**Product**
A picker robot for a tape library. It runs along the aisle, takes a half-inch tape cartridge out of a magazine slot and loads it into a drive, and brings it back.

**Who needs it**
A maker of rack-mounted tape libraries buys it as a finished module. Its customers are offices and small data centres that run backups unattended. 4,000 a year. A middle-priced product: cost matters, but a dropped cartridge matters more.

**Must fit the library**
- Magazines on both sides of the aisle, cartridge faces 214 mm apart; slot centres spread over 300 mm on each side
- Two drives across the rear end, facing forward: one up to 40 mm right of the aisle's centre, one up to 70 mm left
- Slot floors 70.6 mm above a flat floor that takes M4 screws; space below 50 mm is free under magazines and drives
- Cartridges stand on edge: 102 x 105.4 x 21.5 mm or 106 x 106 x 25.4 mm, up to 0.3 kg, with a notch in the lower edge whose wall is 6 mm behind the face
- Robot at most 225 mm high, 550 mm long and 2.5 kg, lead to the controller aside

**Performance**
- Farthest slot to either drive within 6 s
- Pull and push on a stuck cartridge: 28 N
- Reads barcode labels and reports whether it holds a cartridge
- 100 exchanges a day for five years

**Power**
- 12 V and 5 V from the library's controller, which also drives the motors, 3.5 A peak each
- With the power off, rolls no more than 10 mm in a cabinet tilted 10 degrees
- Knows which way it faces after a power cut, before it moves

**Environment**
- Indoors, 10 to 40 °C; no open grease or oil near tape

**Maker**
We build electromechanical office modules. Tooling must pay back at this volume. Assembly is by hand with gauges; we don't match large parts in pairs.

# The design

**Three directions from one aisle**

The robot has to face left, right and rear, and at the rear it must also shift sideways between two drives. A wrist on a shuttle could face all three ways, but on a straight track it could never reach drives 40 mm right and 70 mm left of centre. So I turn the track instead. The front section is fixed. The rear section turns about a vertical pivot with the shuttle parked over it. At 0 and 180 degrees it continues the fixed rail; at 90 degrees it becomes a short cross track in front of the drives. The shuttle stays simple and carries no turning motor.

The cartridge faces stand 107 mm from the centre line. The picker's lip swings at 103.6 mm from the pivot. A carried 106 mm cartridge stands out to 103.5 mm, and its corners swing at 104.3 mm, which leaves 2.7 mm. The turning rail is 194.4 mm long, so at 90 degrees its ends also stay inside the aisle. The fixed rail is 246.9 mm long and the joint is 0.4 mm wide. A square-cut turning rail would strike the fixed one, because its guide corners would swing at 98.5 mm against a fixed end at 97.6 mm. I set the corners back.

**Crossing the joint**

A travel belt can't cross a joint that opens, so a pinion on the shuttle runs on a rack in each rail. Dowels locate both racks and the fixed rail, and the joint falls in a tooth gap. For guidance, rollers would dip into the 4.5 mm gap that the set-back corners leave in the V-edges. I use four acetal shoes, 20 mm long, which bridge it and run dry. Two lie against a moulded wall; a set screw behind each of the others sets the play to 0.03 mm on a gauge.

Both rails are 6063 extrusions. Their guide edges and rack seats are milled from the underside in one set-up, so any two rails go together. The turning rail's height is set by one shim under its lower bearing, picked with a feeler gauge so that the rail clears a support at the joint by 0.05 to 0.15 mm. The support catches the rail's end when the shuttle rolls on.

**The turn**

A steel hub pressed into the rail runs on two 688 bearings, 11 mm apart, on a post in the base. Shuttle and cartridge weigh about 0.9 kg, say 9 N. At the rail's end that gives 9 N x 97 mm / 11 mm = 79 N on each bearing. A 28 N pull at the hook, 61 mm above the lower bearing, is worse: 28 x 61 / 11 = 155 N on the upper one, still light against this size's static rating of about 600 N.

A spur drive would need a brake. A brass worm on a 124-tooth acetal wheel has a lead angle of 4.8 degrees, so it holds by friction alone above a coefficient of 0.08, against about 0.15 when dry. The motor gives 11 mN m rated and 35 mN m at 3.5 A. Through 124:1 at just under 32% that is 0.43 N m rated and 1.38 N m peak. About 1.2 kg turning at a 60 mm radius, brought to 150 degrees a second in 0.1 s, needs 0.11 N m, and the motor's own rotor, felt through 124:1, another 0.16 N m.

A sprung ball seats in a hardened button at 0 and 180 degrees and takes up the worm's play where the rails must line up. Leaving the seat costs about 3.2 N x 84 mm = 0.27 N m more, so the start draws briefly on the peak torque. Two optical switches and two vanes give a different pattern at 0, 90 and 180 degrees, so each working position is known at power-up.

**Travel and parking**

The same motor drives the rack pinion, of 7.5 mm pitch radius, through 7:1. At 83% that gives 11 x 7 / 7.5 x 0.83 = 8.5 N rated and 27 N peak. Reaching 400 mm/s in 0.1 s takes (0.9 + 0.34) kg x 4 m/s² = 5.0 N, the 0.34 kg being the motor's rotor as felt at the rack. The shoes add about 2.5 N of friction.

Such gears roll back freely, so a small solenoid's pin drops into one of eight holes in the reduction gear when power fails. A straight pin would shock the teeth if power failed at speed. Its 70 degree cone rides out instead. The 0.6 N spring gives 0.6 / tan 35° x 14.3 / 7.5 = 1.6 N at the rack before any friction.

**Taking the cartridge**

The cartridge stands in a sleeve 26.4 mm wide and 106.5 mm high at its drafted walls, which clears the thicker type by 1.0 and 0.5 mm. A sprung tongue narrows it to 21.9 mm for the thin type and gives way to the thick one.

A belt along the sleeve would need an idler at the mouth, where there is only a low nose. A 6 mm lead screw fits under the cartridge and needs just a 3 mm journal there. Its 6 mm lead and a 1.5:1 belt give 9 N rated and 28 N peak at 52%.

One sprung finger enters the notch. Its pivot is 1.7 mm above the line of pull, so pulling closes the hook. A second actuator to release it would mean more wires. Instead, a stroke of 111.5 mm fetches, and a full stroke of 115 mm carries the finger past a one-way cam gate, which draws the hook down on the way back.

**What each piece is made of**

At 4,000 a year, moulds should pay for the carriage, housings and swivel in PA6-GF30, and for the larger gears, the shoes and the pusher in acetal. The wheel and the reduction gear are moulded plain and then hobbed, so their teeth run true. The base is 6 mm aluminium, laser-cut, about 168 cm³ and 0.45 kg. In steel it would weigh 1.3 kg and take the robot past 2.5 kg. Post, hub and shafts are turned. Motors, bearings, screw set, belt, reader and chain are bought.

**Leads**

Signal and power strands run through a 22-link chain to a swivel on top of the picker, then in a loop to a clip on the motor plate. A lug stops the swivel after 230 degrees, so the loop can't wind up. Shrink sleeves in the clips keep pull off the plugs. The turning motor and both angle switches have their own harness on the floor.

**Putting it together**

The post, the stop pins and the track's dowels are pressed into the base. The turntable is built up, shimmed and clamped. The worm drive slides into mesh beside it and is then dowelled from below. The shuttle slides onto the fixed rail on the bench and gets its cross shaft, motor plate, gears and belt there. The rail then drops onto its dowels and is screwed down from above, so four screws release it for service. The harness comes last.

**Check against the brief**

- Aisle: met, 2.7 mm clear in a turn with the thicker cartridge aboard.
- Slots: met. Facing right, the shuttle covers 60 to 430 mm from the rail's front end; facing left, 24 to 392 mm. The common stretch is 332 mm.
- Drives: met, 45 mm right and about 75 mm left. The code marks allow 85 mm, but the harness loop would touch a full magazine first.
- Slot floor and both cartridges: met, ledges at 70.6 mm. Five M4 screws hold the base.
- Height: met, 204.5 mm of 225.
- Length: met, 458 mm of 550, or about 495 mm with the harness loop overhanging both ends of the travel.
- Mass: about 2.0 kg of 2.5 by estimate, to be weighed.
- Slot to drive in 6 s: four picker strokes of 0.73 s, 0.8 s of travel, 0.7 s of turn and 0.3 s across make 4.7 s. Settling is to be tested.
- 28 N: not shown. The motor's 28.6 N peak hangs on the assumed 52%; if a test gives less, the screw pulley must grow. The finger sees about 24 MPa behind the hook, against roughly 100 MPa for the material, but that corner is drawn sharp and needs a radius. The screw pulley's set screw takes the pull. At the turning rail's far end a push also twists the wheel with 28 N x 86 mm = 2.4 N m, which the worm has to hold. Both are to be tested.
- Barcode and presence: a reader looks at the label from about 52 mm, and a sensor looks into the sleeve. Reading is to be tested.
- Supply: met, 12 V and 5 V, 3.5 A peak.
- Parking: met from a standstill. A 10 degree tilt pulls with 1.5 N against 1.6 N plus the shoes' 2.5 N, and the pin finds a hole within 6 mm. Missed if power fails at 400 mm/s: stopping 1.24 kg within 10 mm takes 9.9 N, and 1.5 N more down the tilt, which is more than pin and shoes give. The controller must then short the travel motor, and that stop has to be worked out.
- Direction after a power cut: met at 0, 90 and 180 degrees. Missed if the power fails during a turn: neither switch then sees a vane, and the rail has to creep to the next one. Before release an absolute angle sensor must be added at the pivot, to read the rail anywhere in its half turn while it stands still. The post doesn't turn and its screw closes the axis, so the likely place is round the hub, in the 7.6 mm between the base and the wheel's web. Still to be worked out are a ring and reader that fit there, whether the steel bearings disturb a magnetic one, and the leads, because all eight ways of the floor harness's signal plug are taken. The model doesn't have this sensor yet.
- No open grease: met; shoes, gears and worm run dry, the ball bearings have the widths of the shielded types, and the one sintered bush keeps its oil in its pores. Five years' wear on them is to be tested.
- Life: not shown. The motors' brushes and the flexing leads also have to be run for 182,500 exchanges.
- 10 to 40 °C: to be tested, after working out what heat leaves of the shoes' play.
- Cost: not costed, so the moulds' payback is open too; both need quotes.

Some weak spots stay open. At 90 degrees there is no ball seat, so the wheel's 0.15 mm of backlash becomes about 0.26 mm at the cartridge face, and the flared mouth must absorb it; whether the drives' openings do is to be asked of the buyer. The turning rail's far end has no support, so its sag has to be worked out. The pick axis has no brake, and needs one if a 10 degree tilt turns the screw. Height at the joint depends on someone picking the right shim, so a feeler check must follow the clamping.

design.py (build123d, millimetres) builds the pieces and their assembly, and ends with product, the parts list, where each made piece names the folder of its shop programs. Its other words: bodies: what moves as one, the first standing still; joins: how the copies of a body hold; joints: a tree, each at 0 in the pose drawn; after: joints that move first; stops: copies that meet at the end of a range; couples: gears, screws, belts and cables; followers: pushed along until they touch; springs: their two ends; cables: drawn only; order: each copy with the way it comes from, and how far; show: about six seconds of the product at work; stands: false if it is held, hung or bolted down; mounted: what a wall, door or bench holds; slack: loose by nature, but captive; part_of: the larger machine; limbs: a latch, tab or flap that bends as part of its piece; yearly: how many are made in a year; spec: the ratings, loads, sizes and flows of such a product; turn: leaves its place by turning; drives: what moves each axis; tools: tool points with their payload; unit: two parts of one bought reducer or screw. Part 1 of 4:

FILE: design.py
"""Tape library picker robot: a shuttle with a lead-screw picker on a track whose rear section turns."""

import math

from build123d import *


X, Y, Z = Vector(1, 0, 0), Vector(0, 1, 0), Vector(0, 0, 1)
ADD, CUT = Mode.ADD, Mode.SUBTRACT
FOOTED = (Align.CENTER, Align.CENTER, Align.MIN)
DRAFT, CORNER = 1, 0.8
PRESSURE_ANGLE = 20
PILOT_22, PILOT_29 = 1.75, 2.3  # cored holes for thread-forming screws of 2.2 and 2.9
DOWEL, DOWEL_SLIP = (3, 10), 3.02  # ISO 2338: pressed into base or rail, and a slip fit in the piece that it locates

# Base and track: y from the front end of the fixed rail, z from the floor
BASE_T = 6
PIVOT_Y = 344.5
BASE_OUTLINE = [(-36.5, 10), (-7.5, 10), (-7.5, 19), (7.5, 19), (7.5, 10), (36.5, 10), (36.5, 28), (27, 28), (27, 285), (46, 303), (96, 303),
                (96, 381.5), (46, 381.5), (36, 391.5), (36, 458), (18, 458), (18, 386), (8, 376), (-43, 376), (-43, 330), (-27, 298), (-27, 28),
                (-36.5, 28)]
BASE_CORNER = 2.5
BASE_MOUNTS = [(-30, 20), (30, 20), (-21, 257), (86, 311), (27, 437)]  # M4 into the library's floor; the rear three lie clear of the wheel
BASE_DOWEL_Z, DOWEL_DEPTH = 0.5, 5.5  # the dowels' lower end, and their blind holes in support and bracket
FLOOR_CLIP_AT = (21.5, 264.5)  # strain relief of the floor harness
RAIL_TOP, RAIL_UNDER, CHANNEL_TOP, FOOT_TOP = 39.7, 24.7, 23.7, 9.5
V_Z, V_TIP, V_HALF = 36.7, 16.3, 3  # the 90 degree guide edges: height, apex, half height
RAIL_STOCK = 0.5  # on the extrusions' guide edges and rack seat, which are milled from the underside
HEAD_HALF, LEG_OUT, LEG_IN, FOOT_HALF = 11.3, 11.8, 8.7, 23.6
TROUGH_HALF, TROUGH_Z, GROOVE_HALF = 6.3, 37.8, 3.1
RACK_MODULE, RACK_W, RACK_H, RACK_Z = 1, 6, 8, 35.5
RACK_PITCH = math.pi * RACK_MODULE
PITCH_Z = RACK_Z + RACK_H - RACK_MODULE
JOINT_GAP = 0.4
TURN_HALF = 31 * RACK_PITCH - JOINT_GAP / 2  # both ends of the turning rack fall in a tooth gap
FIXED_L = PIVOT_Y - TURN_HALF - JOINT_GAP
RAIL_NOSE = [(17, 5), (13, 1.4), (4, 0)]  # x and set-back of the turning rail's ends
RACK_START, RACK_PLAIN, RACK_SHORT = 5, 3, 0.3  # the racks' sawn ends stand back from the rails' milled ones
FOOT_SCREW, FOOT_HOLE = 3.5, 3.9  # the heads pass the guide edges on their way down
FOOT_HOLES = [(side * 19.8, y) for y in (21.6, 231) for side in (-1, 1)]
FOOT_DOWELS, FOOT_SLOT = [(20, 45), (20, 241)], 4  # the front one stands in a slot of this length; the one at the joint sets the pitch
STOP_SCREW, STOP_THREAD = (8.8, 4.5), (7.2, 8.6)  # threads: tapped and drilled depth
FIXED_RACK_SCREWS = [PIVOT_Y - (n + 0.5) * RACK_PITCH for n in (100, 70, 39)]  # under teeth
TURN_RACK_SCREWS = [side * 22.5 * RACK_PITCH for side in (-1, 1)]
FIXED_RACK_DOWEL, TURN_RACK_DOWEL, RACK_DOWEL_IN = PIVOT_Y - 35.5 * RACK_PITCH, -17.5 * RACK_PITCH, 3.8  # they carry the pitch across the joint
RACK_SEAT_Z, RACK_SEAT_D, RACK_THREAD = 27, 5.5, 4.3
REAR_STOP_X, REAR_STOP_HEAD, REAR_SPACER = 27, (8.5, 5), (5.3, 10, 25)  # an M5 cap screw on a spacer, outside the turning rail's circle
STRIP_T, STRIP_Z, STRIP_H, STRIP_START, TURN_STRIP_L = 0.15, 25.2, 7, 26, 180

# Turn joint
WHEEL_TEETH, WHEEL_MODULE, WHEEL_Z, WHEEL_W, WHEEL_BACKLASH = 124, 1, 11.7, 6.6, 0.15
WHEEL_RIM, WHEEL_WEB_Z, WHEEL_WEB, WHEEL_RIB_Z = 3.8, 13.6, 2, (21, 17.5)  # the ribs fall from the hub to the rim
WHEEL_HUB_D, WHEEL_HUB_Z, WHEEL_STOCK = 23.2, 8.5, (0.25, 0.4)  # stock: at both ends of the moulded bore
PEDESTAL_HALF, PEDESTAL_SCREW, PEDESTAL_PEG, PEDESTAL_SEAT = 41, 35.5, 22, 22.2
PIVOT_BEARING, PIVOT_BEARING_Z, BEARING_PRESS, POST_PLAY = (8, 16, 5), (8.5, 19.5), 0.015, 0.01  # 688, N7 in the hub and g6 on the post
PIVOT_TOP = PIVOT_BEARING_Z[1] + PIVOT_BEARING[2]
HUB_D, HUB_IN, HUB_PRESS, HUB_PLAY, HUB_NECK = 19, 6, 0.03, 0.04, 14  # the steel hub is pressed into the rail and carries it; the wheel only drives
JOURNAL_PRESS, BUSH_PRESS = 0.006, 0.04  # k5 under a ball bearing; the oversize of a bush
POST_HEAD_D, POST_HEAD_T, POST_SEAT_D, POST_PRESS, POST_THREAD = 14, 1.5, 10, 0.05, 9
POST_SCREW = (5, 0.8)  # its head reaches over the inner ring
PIVOT_SHIM = (8.4, 10, 0.3)  # picked so that the turning rail clears the support's seat by 0.05 to 0.15, which levels both rails
POST_SHOULDER = PIVOT_BEARING_Z[0] - PIVOT_SHIM[2]
POST_TOP = PIVOT_TOP - 0.5  # short, so that the screw clamps both inner rings and their spacer on the thinnest shim
PEG_HOLE, PIVOT_ACCESS, WHEEL_THREAD = (4, 4), 10.5, (6.5, 8)  # under the turning rail
STOP_R, STOP_ANGLE, STOP_LUG, STOP_PIN = 24, 10.5, (10, 3), (4, 10, 0.8)
VANE_R, VANE_W, VANE_Z, VANES_AT = 45, 2, 9.4, (-60, -150)
TRACK_SENSORS_AT, TRACK_SENSOR_EAR = (-60, 30), 10  # the first alone sees a vane at 0 degrees, both at 90, the second alone at 180
WORM_D, WORM_HALF, WORM_Z, WORM_SHOULDER, WORM_PLAY = 12, 8.5, 13.5, -16.2, 0.04
WORM_JOURNAL, WORM_HUB, WORM_BORE, WORM_SET = (4, -22.5), (8, 29.3), 7, 26.8  # diameter and end of each
WORM_GROOVE, THRUST_WASHER = (3.2, -21.5, 0.65), (4.2, 9, 0.5)  # the bracket takes the worm's thrust both ways
FLANGED_BUSH, BUSH_FLANGE = (4, 5.5, 3), (9.5, 0.75)  # ISO 3547 polymer bush
WHEEL_HELIX = math.degrees(math.asin(WHEEL_MODULE / WORM_D))
WORM_LEAD = math.pi * WHEEL_MODULE / math.cos(math.radians(WHEEL_HELIX))  # the pitch round the helical wheel
WORM_X = (WHEEL_TEETH * WORM_LEAD / math.pi + WORM_D) / 2  # leaves a quarter of a module at both roots
WORM_Y = PIVOT_Y + (WORM_Z - WHEEL_Z) * math.tan(math.radians(WHEEL_HELIX))
BRACKET_FRONT, BRACKET_BACK, BRACKET_ARM, BRACKET_H, BRACKET_R = -19.5, 37.5, 2.5, 15, 3  # from the worm's middle
BRACKET_X, BRACKET_TOE = (-11, -6.3, 13, 21), 1  # tips of the motor's and the bush's arm, and both sides of the spine
BRACKET_SCREWS, BRACKET_DOWELS, BRACKET_THREAD, KEY_HOLE = [(17, -4), (17, 21)], [(17, -14.5), (17, 31.5)], (7, 9), 3
SUPPORT_Y, SUPPORT_HALF, SUPPORT_LOW, SUPPORT_CHAMFER = (229, FIXED_L + 1.5, 255.5, 267), 8.5, 23, 1  # its ends, and the seat between them
SUPPORT_TOP, SUPPORT_SCREWS, SUPPORT_THREAD, SUPPORT_DOWELS = RAIL_UNDER - 0.1, (235, 250), (7, 9), [(-5.5, 242), (5.5, 256.5)]
DETENT_R, BUTTON, BUTTON_PRESS = 84, (8, 3), 0.02  # a hardened button under each end of the turning rail
BUTTON_RISE, BUTTON_CREST, BUTTON_SEAT = 0.7, 1.3, (120, 0.6)  # a ramp of 14.5 degrees leads the ball to the seat: its angle and depth
PLUNGER_D, PLUNGER_L, PLUNGER_BALL, PLUNGER_STROKE = 4, 9, 2.5, 0.8
PLUNGER_TOP = RAIL_UNDER - 0.15 - PLUNGER_STROKE  # set from below, so that the ball clears the rail and touches only the buttons
SEATED_TOP = RAIL_UNDER - BUTTON_RISE + BUTTON_SEAT[1] - PLUNGER_BALL / 2 * (1 / math.sin(math.radians(BUTTON_SEAT[0] / 2)) - 1)
BALL_SEATED = PLUNGER_TOP + PLUNGER_STROKE - SEATED_TOP  # how far the seat presses it in

# Shuttle: from the point where the lead screw's axis crosses the rail's middle plane
SHUTTLE_Y, SCREW_Z = 138, 67
TRAVEL, CROSS_TRAVEL = (-78, 292), (-45, 85)  # the second from the pivot, with the rail at 90 degrees
SHEET, BEND_R = 1.5, 1
PLATE_X, PLATE_Y, PLATE_Z, PLATE_TOP = -46, (-54, 7.5), -35.5, 43.2
FLANGE_L, FLANGE_SLOPE, KEEPER_X = 11.5, 35, -20
TAB_X, TAB_Z, TAB_W, TAB_SCREWS, TAB_SCREW_Z = -17.9, -44.5, 8, (-48, -15), -41
CLIP_SCREW = (5.8, -19)  # up the top flange, and along y
SHAFT_D, SHAFT_PLAY, SHAFT_Y, SHAFT_FLAT = 5, 0.03, -27.5, 2
GEAR_PRESS, GEAR_LEAD_IN = 0.06, 0.3  # both acetal gears are a light press on the cross shaft, so that its flats have no play
RACK_PINION_TEETH, RACK_PINION_X, RACK_PINION_HUB, RACK_PINION_GRIP = 15, (-3.5, 3.5, 12.3), 9, 7.5
SHAFT_Z = PITCH_Z + RACK_PINION_TEETH * RACK_MODULE / 2 - SCREW_Z
SHAFT_X, JOURNAL_D, JOURNAL_X = (-58.8, 18), 4, 12.3
GEAR_TEETH, PINION_TEETH, GEAR_MODULE, GEAR_HELIX, GEAR_SHIFT = 77, 11, 0.5, 20, 0.2
GEAR_X, GEAR_W, GEAR_RIM_D, GEAR_WEB, GEAR_HUB_D, GEAR_HUB_L = -56.5, 4.8, 36, 2.4, 14, 10.3
GEAR_HOLES, GEAR_HOLE_D, GEAR_HOLE_R, BRAKE_ANGLE = 8, 6, 14.3, -57
CIRCLIP_GROOVE, E_CLIP_GROOVE = (4.8, -57.2, 0.7), (4, -39.95, 0.8)  # diameter, place and width
PINION_X, PINION_W, COLLAR_D, COLLAR_L, COLLAR_BORE = -58, 7, 8, 4.6, 4
SET_SCREW, PINION_SET_SCREW = (2.5, 3), (2, 3)  # in pulleys and worm; in the pinion's collar
GEAR_BACKLASH, PINION_BACKLASH, RACK_BACKLASH = 0.1, 0.05, 0.15
MOTOR_D, MOTOR_FLATS, MOTOR_L, MOTOR_CAP, MOTOR_PILOT, MOTOR_PCD, MOTOR_SHAFT = 22, 18.5, 37.5, 11.5, 7, 16, (2.5, 13.5)
MOTOR_HOLES = (0, 150, 180, 330)
MOTOR_Y = -41
GEAR_CENTRES = (GEAR_TEETH + PINION_TEETH) * GEAR_MODULE / math.cos(math.radians(GEAR_HELIX)) / 2
TRAVEL_MOTOR_Z = SHAFT_Z + math.sqrt(GEAR_CENTRES**2 - (MOTOR_Y - SHAFT_Y) ** 2)
BELT_PITCH, BELT_W, BELT_TEETH, BELT_CENTRES, BELT_X = 2, 6, 72, 51.94, -57
BELT_TAKE_UP = 0.6  # each way, in the pick motor's slots
BELT_BACK, BELT_LAND, BELT_TOOTH = 0.38, 0.25, [(0.22, 0.7), (0.48, 0.47), (0.68, 0)]
PULLEY_TEETH, PULLEY_FLANGE, PULLEY_HUB, PULLEY_L = (16, 24), (12, 18.2), (11.5, 12), 13.8
PICK_MOTOR_Z = math.sqrt(BELT_CENTRES**2 - MOTOR_Y**2)
BRAKE_Y = SHAFT_Y + GEAR_HOLE_R * math.sin(math.radians(BRAKE_ANGLE))
BRAKE_Z = SHAFT_Z - GEAR_HOLE_R * math.cos(math.radians(BRAKE_ANGLE))
BRAKE_BODY, BRAKE_NOSE, BRAKE_PIN, BRAKE_STROKE = (12.5, 10), (6, 6.3), (3, 10), 2.5
BRAKE_CORE, BRAKE_POLE = (4, 5, 4), (50, 3)  # the plunger: diameter, length in the nose and in the coil; angle and length of its conical pole
BRAKE_POINT = 70  # the pin's cone parks the shuttle, and rides out of the gear's holes above about 5 N at the rack
DECK_X, DECK_Y, DECK_Z = (-31, 28), (-52, 16), (-26.7, -22, -20.4)  # z: underside, low top, high top
DECK_RAMP, DECK_SKIN, DECK_WING = (-15, -1), 2.4, (-34, -11)
SHOE_L, SHOE_X, SHOE_H, SHOE_Y, SHOE_HOLE = 20, (12.6, 27.2), 7.2, (-42, 0), (22.3, 5.5)
# The shoes on the mouth's side lie against a moulded wall. Those on the motor's side are set to the rail on a gauge, by a set screw behind each,
# and then screwed down. Both rails are milled to within 0.02 across their guide edges.
SHOE_PLAY, SHOE_POCKET, SHOE_SKIN, SHOE_WALL_X, SHOE_SET_SCREW = 0.03, 18.8, 2, -27.5, (3, 4)
DATUM_Y, DATUM_H, STOP_PAD = -46, 3, (19, 8, 7.3)  # where the wall begins, and its height; x, y and height of the rear stop's pad
SHOE_LEAD_IN = (2, 10)  # length and angle, for the joint between the rails
SEAT_X, SEAT_Z, SEAT_KEY = (-12, 26), -16, (5, 9)  # where the housing stands on the carriage
SEAT_SCREWS = [(x, side * 10.6) for x in (-5, 17.5) for side in (-1, 1)]
KEEPER_SCREWS = [(-37.5, -30), (-37.5, -16)]
POST_X, POST_T, POST_W = (-44.4, 13.4), 4.3, 12
BUSHES = [(5, 7, 6), FLANGED_BUSH]  # bore, outside, length

# Picker housing: x, and z above the lead screw; the halves meet on y = 0
HALF_W, WALL = 15.4, 2.2
FLOOR_Z, ROOF_Z, TOP_Z, MOUTH_X, NOSE_X = 3.6, 110.3, 112.1, 84, 100  # pocket 106.7 x 26.4 for a DLT cartridge of 106 x 25.4
TAIL_X, TAIL_Z, BACK_X, BOTTOM_Z, NOSE_Z = PLATE_X + SHEET, 26, -12, -9, (-6.4, 5.5)
HOUSING_OUTLINE = [(TAIL_X, BOTTOM_Z), (SEAT_X[0], BOTTOM_Z), (SEAT_X[0], SEAT_Z), (SEAT_X[1], SEAT_Z), (SEAT_X[1], BOTTOM_Z), (80, BOTTOM_Z),
                   (MOUTH_X, NOSE_Z[0]), (NOSE_X, NOSE_Z[0]), (NOSE_X, 3.8), (95, 3.8), (93, NOSE_Z[1]), (MOUTH_X, NOSE_Z[1]), (MOUTH_X, TOP_Z),
                   (BACK_X, TOP_Z), (BACK_X, TAIL_Z), (TAIL_X, TAIL_Z)]
HOUSING_ROOM = [(-42.5, -7), (-10, -7), (-10, -14), (24, -14), (24, -7), (79.5, -7), (83.5, -4.9), (110, -4.9), (110, ROOF_Z), (-8.4, ROOF_Z),
                (-8.4, 103), (-10, 101), (-10, 24), (-42.5, 24)]
LEDGES, LEDGE_X, LEDGE_T, LEDGE_RAMP = (9.2, 5.2), (-37, 99.5), 1.8, (4, 0.8)  # inner edges on the near and the far side
LIP = [(83, ROOF_Z), (98.8, ROOF_Z), (103.5, 112.2), (102.5, 114), (98.2, TOP_Z), (83, TOP_Z)]
LIP_HALF = 7
MOUTH_BAR = [(MOUTH_X - 2, 98), (MOUTH_X, 98), (88.3, 93), (88.3, 23), (MOUTH_X, 17), (MOUTH_X - 2, 17)]
MOUTH_WINDOW = [(78.5, 20), (81.6, 24), (81.6, 92.5), (78.5, 96.5)]
MOUTH_RIB = [(81.8, TOP_Z - 0.4), (81.8, 97.5), (85.6, 92.5), (85.6, 23.5), (81.8, 18), (83.6, 17.4), (87.8, 23), (87.8, 93), (83.6, 98.3), (83.6, TOP_Z - 0.4)]
LEAD_IN, CHEEK_FLARE, BAR_T = (79, 12), (85, 93, 1.4), 3  # start and angle in the walls; from, to and depth in the nose's cheeks
TONGUE_X, TONGUE_Z, TONGUE_T, TONGUE_SLOT = (30, 76), (52, 58), 1.6, 1.2  # in the far wall
TONGUE_RIB, TONGUE_GAP = (31, 34, 45), 21.9  # it keeps an LTO cartridge of 21.5 on both ledges, and gives way to a DLT
GATE_WINDOW = (88, 98, -3.8, 1.7)
CASE_SCREWS, CASE_BOSS_D, CASE_BOSS_L, CORNER_BOSS_D = [(-12.4, 106.8), (81.5, 114.3), (66, -10.6), (-26, 28)], 6.4, 7, 8.4
TAIL_SCREWS = [(-23.5, 18), (3, 29.5)]  # y and z of the screws through the motor plate
SWIVEL_X, COLLAR_TOP, SWIVEL_COLLAR_D, SWIVEL_NUT_Z = 10, 115.6, 13, 111.9
SENSOR_AT, SENSOR_BOSS, SENSOR_EYE = [(52, 20), (-27, 11)], 5.4, 7.5  # cartridge sensor
READER, READER_AT, READER_TURN, READER_TOP = (47, 20, 52), (9.5, -31), 17, 84.3
READER_SCREWS, SHELF_H, SHELF_BOSS_D, SHELF_X = [(7, -6), (32, -6)], 6.2, 10, (7.5, 50)

# Lead screw, nut and finger
LEAD_SCREW_D, LEAD, STROKE = 6, 6, 115
FETCH_STROKE = 111.5  # the hook is 2 mm past the wall of a notch 6 mm behind the cartridge's face; the gate trips at 113.4
THREAD_X, LEAD_SCREW_X, SCREW_BEARING, SCREW_BEARING_X = (-38.6, 95), (-61, 99.9), (4, 9, 4), -43.4
NUT_D, NUT_X, NUT_FLANGE, NUT_SCREWS = 9, (-38, -19.6), 3, (8.3, 14.3)
NOSE_BEARING_X, NOSE_BEARING_T, NOSE_JOURNAL, NOSE_GROOVE = 95.5, 3, 3, (1.9, 98.5, 0.55)
PUSHER_X, PUSHER_HALF, PUSHER_Z, PUSHER_WALL = (-35, -8), 12.8, (3.9, 19.3), 1.8
FINGER_Y, FINGER_T, FINGER_PIVOT, FINGER_POST, FINGER_OPEN = -7, 3.6, (-32.3, 6.3), (-22, 0.3), 7.5
FINGER_PIN, FINGER_POST_D, FINGER_POST_L = (2, 10, 0.2), 2, 1.6  # a light spring pin, which the acetal pusher can close
FINGER_SPRING, FINGER_WIRE, FINGER_SPRING_Z, FINGER_SPRING_X = 3.4, 0.3, 14.3, (-30.5, -18.5)
HOOK_X, HOOK_Z, HOOK_TIP = 3.5, (3.3, 5.9), (4.8, 1.9)  # the ramp begins 1.7 under the pocket's floor
FINGER_OUTLINE = [(-34.6, 3.9), (-28, -1.2), (-21, -1.2), (HOOK_X + HOOK_TIP[0], 1.35), (HOOK_X + HOOK_TIP[0], HOOK_TIP[1]), (HOOK_X + 0.8, HOOK_Z[1]), (HOOK_X, HOOK_Z[1]), (HOOK_X, HOOK_Z[0]),
                  (-12.5, HOOK_Z[0]), (-12.5, 3.95), (-15.5, 3.95), (-15.5, HOOK_Z[0]), (-26, HOOK_Z[0]), (-29.6, 7.3), (-29.6, 12.4), (-30.5, 12.4), (-30.5, 16.2), (-29.6, 16.2),
                  (-29.6, 17), (-33.4, 17), (-34.6, 8.3)]
GATE_X, GATE_Z, GATE_LEAF, GATE_CAM = (58, 69, 91.5), (-3.1, 1.6), (-11.7, -10.7), (82, 87, -9.3, 0)
GATE_RAMP = 18  # under the nose; it would lock only at a friction of 0.67
GATE_SCREW, GATE_PEG, GATE_PEG_D, GATE_BOSS = (61, -3.8), (67, -1.1), 2, 3.4

# Boards
BOARD_T, BOARD_Y, BOARD_HOLE_D, STRIP_HOLE_D = 1.6, -21, 3.2, 2.2
BOARD_OUTLINE = [(-27.5, 101.3), (-25, 103.6), (5.3, 103.6), (5.3, 85.5), (6.8, 83.6), (14, 83.6), (14, 46), (29, 31), (63.5, 31), (66, 25.4), (81.4, 15),
                 (81.4, -11.5), (8, -11.5), (8, 21), (0, 29), (-27.5, 29)]
BOARD_WINDOW, WINDOW_R = (45.2, 63, 12.3, 27.6), 2
BOARD_SCREWS = [(-1.3, 95.2), (75.5, 8.6), (-1.3, 49), (30, 9)]
SIGNAL, POWER, MOTOR, SENSOR, PAIR = (7, 2, 2), (2, 2, 3), (3, 2, 2), (8, 1, 2), (2, 1, 2)  # connectors: ways in a row, rows, pitch
SOCKET_H, PLUG_L, SOCKET_FLOOR, PLUG_PRESS = 6, 7.5, 1.5, 0.04
SOCKETS = {"signal": (4.6, 68), "power": (-11.5, 50.5), "travel": (22.5, -4), "pick": (28.5, 22), "brake": (34, -2.5), "sensor": (69.2, 1.5), "reader": (-24, 69.5)}
SOCKET_TURNS = {"signal": 90, "power": 0, "travel": 90, "pick": 270, "brake": 90}  # the upright ones
STRIP_BOARD = (-54, -9, -44.8, -36.6)  # y and z of the board under the carriage
STRIP_LEADS, STRIP_EYES = (42.6, -40.7), [(22, -39.8), (27.5, -39.8)]  # -y and z of its wires and sensors
LIMIT_MARKS = (CROSS_TRAVEL[0] - STRIP_EYES[1][0], CROSS_TRAVEL[1] - STRIP_EYES[0][0])  # in the turning strips' code, from their middle

# Swivel and cable chain
SWIVEL_D, SWIVEL_H, SLEEVE_D, ARM_Z = 14.5, 7.6, 5, (7.3, 9.3)
CHAIN_START, CHAIN_HEADING = (22, -3.5, 131.5), -127
# In the library the chain leaves the swivel toward the rear, so that the harness loop swings to both sides of its clip in a turn.
SWIVEL_HOME, SWIVEL_RANGE = 90 - CHAIN_HEADING, (-5, 225)
SWIVEL_LUG, LUG_PLAY = (3.9, 5.8, 25, 1.6), 0.3  # radii, half angle and height; in a groove under the swivel, it keeps the loop from winding round the hub
CHAIN_PITCH, CHAIN_W, CHAIN_H, CHEEK = 13, 12, 10, 1.2
CHAIN_BENDS, CHAIN_SAG, CHAIN_TWIST = [5] * 3 + [6.4] * 7 + [5.3] * 12, (1.65, 0.2), 1.05
CHAIN_FOLD, FIRST_FOLD = 40, 34  # from straight to the smallest radius; the first link meets the swivel's screw sooner
CHAIN_END_L, CHAIN_END_SCREWS, CHAIN_PAD, UPRIGHT_T = 19, (-15.5, -9.5), 2, 7.5
NUT_PLATE_X, NUT_PLATE_W, NUT_PLATE_T = (-18.4, -6.6), 8, 2.5  # inside the chain's root
ROD_BORE, ROD_BOSS, ROD_X, ROD_AT = 3.5, 7, (-16, 8), (7.5, 5.4)  # channel for the library's guide rod
CROSS_X, CROSS_Y, CROSS_D, CROSS_END_R, CROSS_CORE = -9.5, (-19.5, 14.5), 6.4, 2.2, (-16.8, -4.5)  # the round bar behind the hub, cored from below
SWIVEL_TAB = (-4, 2, 5.5, 8.4, 0.8)  # x, y and underside


def block(x0, x1, y0, y1, z0, z1, mode=ADD):
    with Locations(((x0 + x1) / 2, (y0 + y1) / 2, (z0 + z1) / 2)):
        Box(abs(x1 - x0), abs(y1 - y0), abs(z1 - z0), mode=mode)


def rod(at, along, d, length, taper=0, mode=ADD):
    """A round boss or hole from a point; taper narrows it toward its end."""
    with Locations(Plane(at, z_dir=along)):
        if taper:
            Cone(d / 2, d / 2 - length * math.tan(math.radians(taper)), length, align=FOOTED, mode=mode)
        else:
            Cylinder(d / 2, length, align=FOOTED, mode=mode)


def drilled(at, along, d, depth):
    """A blind hole with the point of a 118 degree drill."""
    rod(at, along, d, depth, mode=CUT)
    with Locations(Plane(Vector(at) + along * depth, z_dir=along)):
        Cone(d / 2, 0, 0.3 * d, align=FOOTED, mode=CUT)


def tapped(at, along, d, pitch, thread, depth):
    drilled(at, along, d - pitch, depth)
    rod(at, along, d, thread, mode=CUT)


def prism(plane, points, amount, taper=0, radius=0, mode=ADD):
    """An outline drawn on a plane and extruded; taper draws it in toward its end."""
    with BuildSketch(plane, mode=Mode.PRIVATE) as outline:
        Polygon(*points, align=None)
        if radius:
            fillet(outline.vertices(), radius)
    extrude(outline.sketch, amount=abs(amount), dir=plane.z_dir * math.copysign(1, amount), taper=taper, mode=mode)


def rect(u0, u1, v0, v1):
    return [(u0, v0), (u1, v0), (u1, v1), (u0, v1)]


def level(z):
    return Plane.XY.offset(z)


def side_view(y):
    """Draws in x and z; extrudes toward -y."""
    return Plane.XZ.offset(-y)


def end_view(x):
    """Draws in y and z; extrudes toward +x."""
    return Plane.YZ.offset(x)


def polar(r, degrees):
    return r * math.cos(math.radians(degrees)), r * math.sin(math.radians(degrees))


def turned(points):
    """A body of revolution about z from its half section, (r, z)."""
    with BuildSketch(Plane.XZ, mode=Mode.PRIVATE) as section:
        Polygon(*points, align=None)
    revolve(section.sketch, Axis.Z)


def groove_section(r, groove):
    """A clip's groove in a shaft of radius r, as points of its half section."""
    d, at, width = groove
    return [(r, at), (d / 2, at), (d / 2, at + width), (r, at + width)]


def bent_sheet(plane, middle, width):
    """A strip of sheet along its middle line, with the shop's bend radius."""
    with BuildSketch(plane, mode=Mode.PRIVATE) as section:
        with BuildLine():
            FilletPolyline(*middle, radius=BEND_R + SHEET / 2)
        trace(line_width=SHEET)
    extrude(section.sketch, amount=abs(width), dir=plane.z_dir * math.copysign(1, width))


def pitch_radius(teeth, module, helix=0):
    return teeth * module / math.cos(math.radians(helix)) / 2


def tip_radius(teeth, module, helix=0, shift=0):
    return pitch_radius(teeth, module, helix) + module * (1 + shift)


def twist(teeth, module, helix, width):
    return math.degrees(width * math.tan(math.radians(helix)) / pitch_radius(teeth, module, helix))


def toothed(teeth, module, z, width, backlash, helix=0, shift=0, turn=0, mode=ADD):
    """An involute gear about z whose first tooth points along +x at its lower face."""
    r, tip = pitch_radius(teeth, module, helix), tip_radius(teeth, module, helix, shift)
    pressure = math.atan(math.tan(math.radians(PRESSURE_ANGLE)) / math.cos(math.radians(helix)))
    base, root = r * math.cos(pressure), tip - 2.25 * module
    half = math.pi / 2 / teeth + (shift * module * math.tan(pressure) - backlash / 2) / r + math.tan(pressure) - pressure
    start = max(base, root)
    flank = [(q, math.degrees(half - math.tan(a := math.acos(min(base / q, 1))) + a)) for q in (start, 0.6 * start + 0.4 * tip, tip)]
    with BuildSketch(level(z), mode=Mode.PRIVATE) as outline:
        with BuildLine():
            for k in range(teeth):
                mid, after = turn + 360 * k / teeth, turn + 360 * (k + 1) / teeth
                ThreePointArc(*[polar(q, mid - a) for q, a in flank])
                Line(polar(tip, mid - flank[2][1]), polar(tip, mid + flank[2][1]))
                ThreePointArc(*[polar(q, mid + a) for q, a in flank[::-1]])
                gap = [polar(start, mid + flank[0][1]), polar(root, mid + flank[0][1]), polar(root, after - flank[0][1]), polar(start, after - flank[0][1])]
                Polyline(*(gap if start > root else gap[1:3]))
        make_face()
    if helix:
        add(Solid.extrude_linear_with_rotation(outline.sketch.face(), (0, 0, z), Z * width, twist(teeth, module, helix, width)), mode=mode)
    else:
        extrude(outline.sketch, amount=width, mode=mode)


def d_bore(z, length):
    """The bore that takes the cross shaft and its flat."""
    with BuildSketch(level(z), mode=Mode.PRIVATE) as bore:
        Circle((SHAFT_D - SHAFT_PLAY - GEAR_PRESS) / 2)
        with Locations((SHAFT_FLAT - GEAR_PRESS / 2, 0)):
            Rectangle(SHAFT_D, SHAFT_D, align=(Align.MIN, Align.CENTER), mode=CUT)
    extrude(bore.sketch, amount=length, mode=CUT)


def place(at, z_dir=Z, x_dir=None):
    return Location(Plane(at, x_dir=x_dir, z_dir=z_dir))


# Base and track


def make_base_plate():
    with BuildPart() as base:
        prism(level(0), BASE_OUTLINE, BASE_T, radius=BASE_CORNER)
        for x, y in BASE_MOUNTS:
            rod((x, y, 0), Z, 4.5, BASE_T, mode=CUT)
        for (x, y), d in BASE_TAPS + BASE_REAMED + BASE_ACCESS:
            rod((x, y, 0), Z, d, BASE_T, mode=CUT)
        rod((0, PIVOT_Y, 0), Z, POST_HEAD_D + 1, POST_HEAD_T + 0.1, mode=CUT)
        with Locations(*[place((x, y, 0), -Z) for x, y in BASE_COUNTERSUNK]):
            CounterSinkHole(1.7, 3.45, BASE_T, 90)
    return base.part


def about_pivot(r, degrees):
    return polar(r, degrees)[0], PIVOT_Y + polar(r, degrees)[1]


STOP_PINS = [about_pivot(STOP_R, STOP_ANGLE), about_pivot(STOP_R, 180 - STOP_ANGLE)]
TRACK_SENSOR_SCREWS = [about_pivot(VANE_R - TRACK_SENSOR_EAR, angle) for angle in TRACK_SENSORS_AT]
REAR_STOP = (REAR_STOP_X, SHUTTLE_Y + TRAVEL[1] + DECK_Y[1] + REAR_STOP_HEAD[0] / 2)
BASE_DOWELS = FOOT_DOWELS + SUPPORT_DOWELS + [(WORM_X + x, WORM_Y + y) for x, y in BRACKET_DOWELS]
BASE_COUNTERSUNK = [(0, y) for y in SUPPORT_SCREWS] + [(WORM_X + x, WORM_Y + y) for x, y in BRACKET_SCREWS]
BASE_TAPS = [(at, FOOT_SCREW) for at in FOOT_HOLES] + [(at, 3) for at in (*TRACK_SENSOR_SCREWS, FLOOR_CLIP_AT)] + [(REAR_STOP, 5)]
BASE_REAMED = [((0, PIVOT_Y), POST_SEAT_D)] + [(at, STOP_PIN[0]) for at in STOP_PINS] + [(at, DOWEL[0]) for at in BASE_DOWELS]
BASE_ACCESS = [((0, PIVOT_Y + TURN_RACK_SCREWS[0]), 7), ((0, PIVOT_Y - DETENT_R), 6)]  # for the turning rack's screw and for the ball plunger
RAIL_HEAD = [(GROOVE_HALF, RACK_Z), (GROOVE_HALF, TROUGH_Z), (TROUGH_HALF, TROUGH_Z), (TROUGH_HALF, RAIL_TOP), (V_TIP - V_HALF, RAIL_TOP), (V_TIP - 0.3, V_Z + 0.3),
             (V_TIP - 0.3, V_Z - 0.3), (V_TIP - V_HALF, V_Z - V_HALF), (HEAD_HALF, V_Z - V_HALF), (HEAD_HALF, RAIL_UNDER)]
RAIL_LEG = [(LEG_OUT, RAIL_UNDER), (LEG_OUT, FOOT_TOP), (FOOT_HALF, FOOT_TOP), (FOOT_HALF, BASE_T), (LEG_IN, BASE_T), (LEG_IN, CHANNEL_TOP)]


def both_sides(half):
    return half + [(-x, z) for x, z in half[::-1]]


def rack_screw_hole(y, under):
    rod((0, y, under), Z, RACK_SEAT_D, RACK_SEAT_Z - under, mode=CUT)
    rod((0, y, under), Z, 2.9, RAIL_TOP - under, mode=CUT)


def make_fixed_rail():
    with BuildPart() as rail:
        prism(side_view(0), both_sides(RAIL_HEAD + RAIL_LEG), -FIXED_L)
        for x, y in FOOT_HOLES:
            rod((x, y, BASE_T), Z, FOOT_HOLE, FOOT_TOP - BASE_T, mode=CUT)
        with BuildSketch(level(BASE_T)):
            with Locations(FOOT_DOWELS[0]):
                SlotOverall(FOOT_SLOT, DOWEL_SLIP, 90)
        extrude(amount=FOOT_TOP - BASE_T, mode=CUT)
        rod((*FOOT_DOWELS[1], BASE_T), Z, DOWEL_SLIP, FOOT_TOP - BASE_T, mode=CUT)
        for y in FIXED_RACK_SCREWS:
            rack_screw_hole(y, CHANNEL_TOP)
        rod((0, FIXED_RACK_DOWEL, CHANNEL_TOP), Z, DOWEL[0], RACK_Z - CHANNEL_TOP, mode=CUT)
        tapped((*STOP_SCREW, RAIL_TOP), -Z, 4, 0.7, *STOP_THREAD)
    return rail.part


def make_turning_rail():
    nose = [(x, TURN_HALF - back) for x, back in RAIL_NOSE]
    nose += [(-x, y) for x, y in nose[::-1]]
    with BuildPart() as rail:
        prism(side_view(TURN_HALF), both_sides(RAIL_HEAD), 2 * TURN_HALF)
        prism(level(RAIL_UNDER), nose + [(-x, -y) for x, y in nose], RAIL_TOP - RAIL_UNDER, mode=Mode.INTERSECT)
        for y in TURN_RACK_SCREWS:
            rack_screw_hole(y, RAIL_UNDER)
        rod((0, TURN_RACK_DOWEL, RAIL_UNDER), Z, DOWEL[0], RACK_Z - RAIL_UNDER, mode=CUT)
        rod((0, 0, RAIL_UNDER), Z, HUB_D, HUB_IN, mode=CUT)
        rod((0, 0, RAIL_UNDER), Z, PIVOT_ACCESS, TROUGH_Z - RAIL_UNDER, mode=CUT)
        for end in (-1, 1):
            tapped((0, end * PEDESTAL_SCREW, RAIL_UNDER), Z, 3, 0.5, *WHEEL_THREAD)
            drilled((0, end * PEDESTAL_PEG, RAIL_UNDER), Z, *PEG_HOLE)
            rod((0, end * DETENT_R, RAIL_UNDER), Z, *BUTTON, mode=CUT)
    return rail.part


def make_detent_button():
    """From the rail's underside."""
    r, length, (angle, depth) = (BUTTON[0] + BUTTON_PRESS) / 2, BUTTON[1], BUTTON_SEAT
    with BuildPart() as button:
        turned([(0, depth - BUTTON_RISE), (depth * math.tan(math.radians(angle / 2)), -BUTTON_RISE), (BUTTON_CREST, -BUTTON_RISE), (r, 0), (r, length - 0.4), (r - 0.4, length), (0, length)])
    return button.part


def rack(start, end, gaps, screws, dowel):
    lean, top = math.tan(math.radians(PRESSURE_ANGLE)), RACK_Z + RACK_H
    mouth, root = RACK_PITCH / 4 + lean * RACK_MODULE, RACK_PITCH / 4 - 1.25 * lean * RACK_MODULE
    with BuildPart() as bar:
        block(-RACK_W / 2, RACK_W / 2, start, end, RACK_Z, top)
        with BuildSketch(end_view(0)):
            with Locations(*[(y, top) for y in gaps]):
                Polygon((-mouth, 0), (-root, -2.25 * RACK_MODULE), (root, -2.25 * RACK_MODULE), (mouth, 0), align=None)
        extrude(amount=RACK_W, both=True, mode=CUT)
        for y in screws:
            tapped((0, y, RACK_Z), Z, 2.5, 0.45, RACK_THREAD, RACK_THREAD + 0.7)
        drilled((0, dowel, RACK_Z), Z, DOWEL_SLIP, RACK_DOWEL_IN + 0.8)
    return bar.part


FIXED_GAPS = [PIVOT_Y - n * RACK_PITCH for n in range(31, int((PIVOT_Y - RACK_START - RACK_PLAIN) / RACK_PITCH) + 1)]
TURN_GAPS = [n * RACK_PITCH for n in range(-31, 32)]
FIXED_RACK = (RACK_START, FIXED_L - RACK_SHORT, FIXED_GAPS, FIXED_RACK_SCREWS, FIXED_RACK_DOWEL)
TURNING_RACK = (RACK_SHORT - TURN_HALF, TURN_HALF - RACK_SHORT, TURN_GAPS, TURN_RACK_SCREWS, TURN_RACK_DOWEL)


def make_fixed_rack():
    return rack(*FIXED_RACK)


def make_turning_rack():
    return rack(*TURNING_RACK)


def make_position_strip(length):
    with BuildPart() as strip:
        block(-STRIP_T, 0, 0, length, 0, STRIP_H)
    return strip.part


def make_track_support():
    with BuildPart() as support:
        block(-SUPPORT_HALF, SUPPORT_HALF, *SUPPORT_Y[1:3], BASE_T, SUPPORT_TOP)
        chamfer(support.edges().filter_by(Axis.Y).group_by(Axis.Z)[-1], SUPPORT_CHAMFER)
        block(-SUPPORT_HALF, SUPPORT_HALF, SUPPORT_Y[0], SUPPORT_Y[3], BASE_T, SUPPORT_LOW)
        for y in SUPPORT_SCREWS:
            tapped((0, y, BASE_T), Z, 3, 0.5, *SUPPORT_THREAD)
        for x, y in SUPPORT_DOWELS:
            drilled((x, y, BASE_T), Z, DOWEL_SLIP, DOWEL_DEPTH)
        rod((0, PIVOT_Y - DETENT_R, BASE_T), Z, PLUNGER_D, SUPPORT_TOP - BASE_T, mode=CUT)
    return support.part


def make_pivot_post():
    head, seat, journal = POST_HEAD_D / 2, (POST_SEAT_D + POST_PRESS) / 2, (PIVOT_BEARING[0] - POST_PLAY) / 2
    shoulder = POST_SHOULDER
    with BuildPart() as post:
        turned([(0, 0.1), (head, 0.1), (head, POST_HEAD_T + 0.1), (seat, POST_HEAD_T + 0.1), (seat, shoulder - 0.3), (seat - 0.3, shoulder),
                (journal, shoulder), (journal, POST_TOP - 0.4), (journal - 0.4, POST_TOP), (0, POST_TOP)])
        tapped((0, 0, POST_TOP), -Z, *POST_SCREW, POST_THREAD, POST_THREAD + 2)
    return post.part


def make_hub():
    """One bore takes both bearings from below."""
    pilot, grip, seat = (HUB_D - HUB_PLAY) / 2, (HUB_D + HUB_PRESS) / 2, (PIVOT_BEARING[1] - BEARING_PRESS) / 2
    low, top = PIVOT_BEARING_Z[0], RAIL_UNDER + HUB_IN
    with BuildPart() as hub:
        turned([(seat + 0.3, low), (pilot - 0.4, low), (pilot, low + 0.4), (pilot, RAIL_UNDER), (grip, RAIL_UNDER + 0.3), (grip, top - 0.4), (grip - 0.4, top), (HUB_NECK / 2, top),
                (HUB_NECK / 2, PIVOT_TOP), (seat, PIVOT_TOP), (seat, low + 0.3)])
    return hub.part


def make_wheel(finished=True):
    tip, web_top = tip_radius(WHEEL_TEETH, WHEEL_MODULE, WHEEL_HELIX), WHEEL_WEB_Z + WHEEL_WEB
    rim, rim_top, hub = tip - WHEEL_RIM, WHEEL_Z + WHEEL_W, WHEEL_HUB_D / 2
    bore_low, bore_high = (HUB_D / 2 - (0 if finished else stock) for stock in WHEEL_STOCK)
    rise, half = RAIL_UNDER - web_top, HEAD_HALF - 0.2
    with BuildPart() as wheel:
        turned([(hub - 1, WHEEL_WEB_Z), (rim, WHEEL_WEB_Z), (rim + 0.05, WHEEL_Z), (tip, WHEEL_Z), (tip, rim_top), (rim + 0.05, rim_top), (rim, web_top), (hub - 1, web_top)])
        prism(level(web_top), rect(-half, half, -PEDESTAL_HALF, PEDESTAL_HALF), rise, DRAFT, 3)
        prism(level(RAIL_UNDER), rect(2 - half, half - 2, 2 - PEDESTAL_HALF, PEDESTAL_HALF - 2), -rise, DRAFT, 1.5, CUT)
        with BuildPart():
            turned([(0, web_top), (rim + 1, web_top), (rim + 1, WHEEL_RIB_Z[1]), (hub, WHEEL_RIB_Z[0]), (0, WHEEL_RIB_Z[0])])
            with BuildPart(mode=Mode.INTERSECT):
                for angle in (0, 45, 135, 180, 225, 315):
                    start = half / abs(math.cos(math.radians(angle))) - 1
                    prism(Plane.XY.rotated((0, 0, angle)).offset(web_top), rect(start, rim + 0.5, -0.8, 0.8), rise, DRAFT)
        turned([(0, WHEEL_HUB_Z), (hub - 0.1, WHEEL_HUB_Z), (hub, WHEEL_WEB_Z), (hub, web_top), (hub - 0.2, RAIL_UNDER), (0, RAIL_UNDER)])
        with BuildPart(mode=CUT):
            turned([(0, WHEEL_HUB_Z), (bore_low, WHEEL_HUB_Z), (bore_high, RAIL_UNDER), (0, RAIL_UNDER)])
        for end in (-1, 1):
            rod((0, end * PEDESTAL_SCREW, web_top), Z, 10.6, rise, DRAFT)
            rod((0, end * PEDESTAL_SCREW, WHEEL_WEB_Z), Z, 7.6, PEDESTAL_SEAT - WHEEL_WEB_Z, DRAFT, CUT)
            rod((0, end * PEDESTAL_SCREW, PEDESTAL_SEAT), Z, 3.4, RAIL_UNDER - PEDESTAL_SEAT, mode=CUT)
            rod((0, end * PEDESTAL_PEG, web_top), Z, 4.1, rise + 3, 0.5)
        for angle in VANES_AT:
            prism(Plane.XY.rotated((0, 0, angle)).offset(WHEEL_WEB_Z), rect(VANE_R - 0.7, VANE_R + 0.7, -VANE_W / 2, VANE_W / 2), VANE_Z - WHEEL_WEB_Z, DRAFT)
        prism(level(WHEEL_WEB_Z), rect(-STOP_R - STOP_LUG[0] / 2, -STOP_R + STOP_LUG[0] / 2, -STOP_LUG[1] / 2, STOP_LUG[1] / 2), WHEEL_HUB_Z - WHEEL_WEB_Z, DRAFT)  # stop lug
        if finished:
            with BuildPart(mode=CUT):
                rod((0, 0, WHEEL_Z), Z, 2 * tip + 2, WHEEL_W)
                rod((0, 0, WHEEL_Z), Z, 2 * rim + 1, WHEEL_W, mode=CUT)
            with BuildPart():
                toothed(WHEEL_TEETH, WHEEL_MODULE, WHEEL_Z, WHEEL_W, WHEEL_BACKLASH, WHEEL_HELIX)
                rod((0, 0, WHEEL_Z), Z, 2 * rim + 1, WHEEL_W, mode=CUT)
    return wheel.part


WORM_ROOT, WORM_TIP = WORM_D / 2 - 1.25 * WHEEL_MODULE, WORM_D / 2 + WHEEL_MODULE
WORM_FLOOR = 0.66  # width of the groove at its root: the thread is full, and the wheel has the backlash

def make_worm():
    journal, hub = (WORM_JOURNAL[0] - WORM_PLAY) / 2, WORM_HUB[0] / 2
    lean, past = math.tan(math.radians(PRESSURE_ANGLE)), WORM_TIP + 0.2
    mouth = WORM_FLOOR / 2 + (past - WORM_ROOT) * lean
    with BuildPart(mode=Mode.PRIVATE) as groove:
        with BuildLine():
            Helix(WORM_LEAD, WORM_LEAD, WORM_ROOT)
        with BuildSketch(Plane.XZ):
            Polygon((WORM_ROOT, -WORM_FLOOR / 2), (past, -mouth), (past, mouth), (WORM_ROOT, WORM_FLOOR / 2), align=None)
        sweep(is_frenet=True)
    with BuildPart() as worm:
        turned([(0, WORM_JOURNAL[1]), (journal - 0.3, WORM_JOURNAL[1]), (journal, WORM_JOURNAL[1] + 0.3), *groove_section(journal, WORM_GROOVE), (journal, WORM_SHOULDER),
                (hub, WORM_SHOULDER), (hub, -WORM_HALF), (WORM_TIP, -WORM_HALF), (WORM_TIP, WORM_HALF), (hub, WORM_HALF), (hub, WORM_HUB[1] - 0.3), (hub - 0.3, WORM_HUB[1]), (0, WORM_HUB[1])])
        for k in range(-4, 4):
            with Locations((0, 0, k * WORM_LEAD)):
                add(groove.part, mode=CUT)
        drilled((0, 0, WORM_HUB[1]), -Z, MOTOR_SHAFT[0], WORM_BORE + 1)
        rod((0, 0, WORM_SET), Y, SET_SCREW[0], hub, mode=CUT)
    return worm.part


BRACKET_GAP = (BRACKET_FRONT + BRACKET_ARM, BRACKET_BACK - BRACKET_ARM)


def make_turn_bracket():
    """A fork: the motor's face and pilot and the bush's seat are cut in line."""
    motor_tip, bush_tip, spine, back = BRACKET_X
    with BuildPart() as bracket:
        block(spine, back, BRACKET_FRONT - BRACKET_TOE, BRACKET_BACK, BASE_T, BASE_T + BRACKET_H)
        block(bush_tip, spine, BRACKET_FRONT, 0, BASE_T, BASE_T + BRACKET_H)
        block(motor_tip, spine, 0, BRACKET_BACK, BASE_T, BASE_T + BRACKET_H)
        prism(level(BASE_T), rect(motor_tip - 2 * BRACKET_R, spine, *BRACKET_GAP), BRACKET_H, radius=BRACKET_R, mode=CUT)
        for x, y in BRACKET_SCREWS:
            tapped((x, y, BASE_T), Z, 3, 0.5, *BRACKET_THREAD)
        for x, y in BRACKET_DOWELS:
            drilled((x, y, BASE_T), Z, DOWEL_SLIP, DOWEL_DEPTH)
        rod((0, BRACKET_FRONT, WORM_Z), Y, FLANGED_BUSH[1], BRACKET_ARM, mode=CUT)
        rod((0, BRACKET_BACK, WORM_Z), -Y, MOTOR_PILOT, BRACKET_ARM, mode=CUT)
        for side in (-1, 1):
            rod((side * MOTOR_PCD / 2, BRACKET_BACK, WORM_Z), -Y, 2.3, BRACKET_ARM, mode=CUT)
        rod((MOTOR_PCD / 2, BRACKET_FRONT, WORM_Z), Y, KEY_HOLE, BRACKET_ARM, mode=CUT)  # a straight key reaches the motor's outer screw through it
    return bracket.part


# Carriage and travel drive

SHOE_SCREWS = [y + side * SHOE_HOLE[1] for y in SHOE_Y for side in (-1, 1)]
SHOE_Z, DATUM_X = V_Z - SCREW_Z, SHOE_X[1] + DECK_SKIN


def make_carriage(bored=True):
    (x0, x1), (y0, y1), (under, low, high) = DECK_X, DECK_Y, DECK_Z
    wing, keeper, roof = PLATE_X + SHEET, PLATE_Z + SHEET, SEAT_Z - DECK_SKIN
    seat_half = HALF_W + 0.4
    seat_edge = SEAT_Z + seat_half * math.tan(math.radians(DRAFT))
    with BuildPart() as carriage:
        prism(level(under), [(x0, y0), (x1, y0), (DATUM_X, DATUM_Y), (DATUM_X, y1), (x0, y1), (x0, DECK_WING[1]), (wing, DECK_WING[1]), (wing, DECK_WING[0]), (x0, DECK_WING[0])],
              high - under, DRAFT, CORNER)
        prism(side_view(y1), [(wing, low), (DECK_RAMP[0], low), (DECK_RAMP[1], high), (wing, high)], y1 - y0, mode=CUT)
        prism(level(low), rect(*SEAT_X, -seat_half, seat_half), seat_edge - low, DRAFT, CORNER)
        prism(end_view(SEAT_X[0]), [(-seat_half, seat_edge), (0, SEAT_Z), (seat_half, seat_edge)], SEAT_X[1] - SEAT_X[0], mode=CUT)  # the seat follows the draft of both halves
        prism(level(SEAT_Z), rect(SEAT_KEY[0] + 0.15, SEAT_KEY[1] - 0.15, -7, 7), 0.8)
        prism(level(SEAT_Z - 0.4), rect(SEAT_KEY[1] + 1, SEAT_KEY[1] + 9, -3, 3), 1, 0, CORNER, CUT)  # relief under the stubs of the housings' gates
        prism(level(under), rect(x0, SHOE_WALL_X, y0, PLATE_Y[1] + 3), keeper - under, DRAFT, CORNER)  # the set screws' wall
        prism(level(under), rect(SHOE_X[1], DATUM_X, DATUM_Y + 1, SHOE_Y[1] + SHOE_L / 2), -DATUM_H, 0, CORNER)
        pad_x, pad_y, pad_h = STOP_PAD
        prism(level(under), [(pad_x, y1), (DATUM_X, y1), (DATUM_X, pad_y), (SHOE_X[1] + 0.2, pad_y), (SHOE_X[1] + 0.2, y1 - DECK_SKIN), (pad_x, y1 - DECK_SKIN)], -pad_h, 0.6, CORNER)

        # Cored from below, with a rib over each hole of the shoes
        prism(level(under), rect(SHOE_WALL_X, -4, y0 + DECK_SKIN, y1 - DECK_SKIN), low - DECK_SKIN - under, DRAFT, CORNER, CUT)
        prism(level(under), rect(-5, SHOE_X[1], y0 + DECK_SKIN, y1 - DECK_SKIN), high - DECK_SKIN - under, DRAFT, CORNER, CUT)
        prism(level(under), rect(SEAT_X[0] + DECK_SKIN, SEAT_X[1] - DECK_SKIN - 2, -13.55, 13.55), roof - under, DRAFT, CORNER, CUT)
        prism(level(under), rect(wing + 4, x0 - 0.5, DECK_WING[0] + 2, DECK_WING[1] - 2), low - DECK_SKIN - under, DRAFT, CORNER, CUT)
        for y in SHOE_SCREWS:
            prism(level(low - 2), rect(SHOE_WALL_X - 1, -SHOE_X[0] - 1, y - 1.2, y + 1.2), under - low + 2)
            rod((-SHOE_HOLE[0], y, low - 2), -Z, 4.8, low - 2 - under, DRAFT)
            rod((-SHOE_HOLE[0], y, under), Z, PILOT_22, low - under, mode=CUT)
            root = (roof if abs(y) < HALF_W else high - DECK_SKIN) + 0.4
            prism(level(root), rect(SHOE_X[0] + 1, SEAT_X[1] - 0.2, y - 1, y + 1), under - root, DRAFT)
            prism(level(high - 2), rect(SHOE_HOLE[0], SHOE_X[1] + 0.4, y - 0.8, y + 0.8), under - high + 2, DRAFT)
            rod((SHOE_HOLE[0], y, root), -Z, 4.8, root - under, DRAFT)
            rod((SHOE_HOLE[0], y, under), Z, PILOT_22, 5.2, mode=CUT)
        for x, y in KEEPER_SCREWS:
            rod((x, y, low - 2), -Z, 6.4, low - 2 - keeper, DRAFT)
            rod((x, y, keeper), Z, PILOT_29 + 0.1, 10, 0.6, CUT)
        for x, y in SEAT_SCREWS:
            rod((x, y, roof), Z, 3.2, seat_edge - roof, mode=CUT)
        prism(side_view(y1), [(-3.7, under), (3.7, under), (3.5, -23), (-3.5, -23)], y1 - y0, mode=CUT)  # tunnel over the rack
        prism(level(high), rect(RACK_PINION_X[0] - 1, POST_X[1], SHAFT_Y - 9.5, SHAFT_Y + 9.5), -2.8, 0, CORNER, CUT)

        # Bearing posts of the cross shaft
        for x, foot in zip(POST_X, (low, high)):
            prism(level(foot), rect(x, x + POST_T, SHAFT_Y - POST_W / 2, SHAFT_Y + POST_W / 2), SHAFT_Z + 5.3 - foot, 0.6)
        chamfer(carriage.edges().filter_by(Axis.X).group_by(Axis.Z)[-1], 2)
        if bored:
            for x, (_, d, _) in zip(POST_X, BUSHES):
                rod((x, SHAFT_Y, SHAFT_Z), X, d, POST_T, mode=CUT)
            for y in SHOE_Y:
                rod((x0, y, SHOE_Z), X, SHOE_SET_SCREW[0], SHOE_WALL_X - x0, mode=CUT)
    return carriage.part


def make_shoe():
    (x0, x1), half, top = SHOE_X, SHOE_L / 2, SHOE_H / 2
    apex = V_TIP + SHOE_PLAY
    with BuildPart() as shoe:
        prism(level(top), rect(x0, x1, -half, half), -SHOE_H, 0.6)
        prism(side_view(half), [(apex, 0), (apex - 5, 5), (apex - 5, -5)], SHOE_L, mode=CUT)
        for end in (-1, 1):
            prism(side_view(end * half), [(apex + 0.4, 0), (apex - 6, 6.4), (apex - 6, -6.4)], end * SHOE_LEAD_IN[0], SHOE_LEAD_IN[1], mode=CUT)
        for y0, y1 in ((1.7 - half, -0.9), (0.9, half - 1.7)):  # the rib between the pockets backs the set screw
            prism(level(-top), rect(SHOE_POCKET, x1 - 1.8, y0, y1), SHOE_H - SHOE_SKIN, 0.6, CORNER, CUT)
        with BuildSketch(level(top)):
            with Locations((SHOE_HOLE[0], -SHOE_HOLE[1]), (SHOE_HOLE[0], SHOE_HOLE[1])):
                SlotOverall(3.2, 2.4)
        extrude(amount=-SHOE_SKIN, mode=CUT)
    return shoe.part


GEAR_SEAT_X = GEAR_X + GEAR_HUB_L


def make_cross_shaft():
    r, (x0, x1), journal = (SHAFT_D - SHAFT_PLAY) / 2, SHAFT_X, (JOURNAL_D - SHAFT_PLAY) / 2
    grooves = groove_section(r, CIRCLIP_GROOVE) + groove_section(r, E_CLIP_GROOVE)
    with BuildPart() as shaft:
        turned([(0, x0), (r - 0.4, x0), (r, x0 + 0.4), *grooves, (r, JOURNAL_X - 0.3), (r - 0.3, JOURNAL_X), (journal, JOURNAL_X), (journal, x1 - 0.3), (journal - 0.3, x1), (0, x1)])
        block(SHAFT_FLAT, r, -r, r, x0, GEAR_SEAT_X, CUT)
        block(SHAFT_FLAT, r, -r, r, RACK_PINION_X[0], JOURNAL_X, CUT)
    return shaft.part


def make_rack_pinion():
    x0, x1, x2 = RACK_PINION_X
    gap = min(FIXED_GAPS, key=lambda y: abs(y - SHUTTLE_Y - SHAFT_Y)) - SHUTTLE_Y - SHAFT_Y
    with BuildPart() as pinion:
        toothed(RACK_PINION_TEETH, RACK_MODULE, 0, x1 - x0, RACK_BACKLASH, turn=math.degrees(gap / pitch_radius(RACK_PINION_TEETH, RACK_MODULE)))
        rod((0, 0, x1 - x0), Z, RACK_PINION_HUB, x2 - x1, DRAFT)
        d_bore(0, x2 - x0)
        chamfer(pinion.faces().sort_by(Axis.Z)[0].inner_wires().edges(), GEAR_LEAD_IN)
        rod((0, 0, x2 - x0), -Z, SHAFT_D + 0.5, x2 - x0 - RACK_PINION_GRIP, DRAFT, CUT)
        with BuildSketch():
            Circle(5)
            Circle(3.9, mode=CUT)
        extrude(amount=2.8, mode=CUT)
    return pinion.part


def make_reduction_gear(teeth=True):
    tip, rim, hub = tip_radius(GEAR_TEETH, GEAR_MODULE, GEAR_HELIX, -GEAR_SHIFT), GEAR_RIM_D / 2, GEAR_HUB_D / 2
    front, back = (GEAR_W - GEAR_WEB) / 2, (GEAR_W + GEAR_WEB) / 2
    with BuildPart() as gear:
        if teeth:
            toothed(GEAR_TEETH, GEAR_MODULE, 0, GEAR_W, GEAR_BACKLASH, GEAR_HELIX, -GEAR_SHIFT)
        else:
            rod((0, 0, 0), Z, 2 * tip, GEAR_W)
        rod((0, 0, 0), Z, 2 * rim, GEAR_W, mode=CUT)
        turned([(0, 0), (hub - 0.3, 0), (hub, front), (rim + 0.2, front), (rim + 0.2, back), (hub, back), (hub - 1, back - 1), (4.6, back - 1), (4.4, GEAR_HUB_L), (0, GEAR_HUB_L)])
        d_bore(0, GEAR_HUB_L)
        chamfer(gear.faces().sort_by(Axis.Z)[-1].inner_wires().edges(), GEAR_LEAD_IN)
        with Locations((0, 0, front)):
            with PolarLocations(GEAR_HOLE_R, GEAR_HOLES, BRAKE_ANGLE):
                Cylinder(GEAR_HOLE_D / 2, GEAR_WEB, align=FOOTED, mode=CUT)
    return gear.part


def make_motor_pinion():
    """Its neck lies in the collar, whose set screw passes through the neck onto the motor's shaft."""
    with BuildPart() as pinion:
        toothed(PINION_TEETH, GEAR_MODULE, 0, PINION_W, PINION_BACKLASH, -GEAR_HELIX, GEAR_SHIFT)
        rod((0, 0, PINION_W), Z, COLLAR_BORE - SHAFT_PLAY, COLLAR_L)
        rod((0, 0, 0), Z, MOTOR_SHAFT[0], PINION_W + COLLAR_L, mode=CUT)
        rod((0, 0, PINION_W + COLLAR_L / 2), X, PINION_SET_SCREW[0] + 0.1, COLLAR_BORE, mode=CUT)
    return pinion.part


def make_pinion_collar():
    r, bore = COLLAR_D / 2, COLLAR_BORE / 2
    with BuildPart() as collar:
        turned([(bore, 0), (r, 0), (r, COLLAR_L - 0.3), (r - 0.3, COLLAR_L), (bore, COLLAR_L)])
        rod((0, 0, COLLAR_L / 2), X, PINION_SET_SCREW[0], r, mode=CUT)
    return collar.part
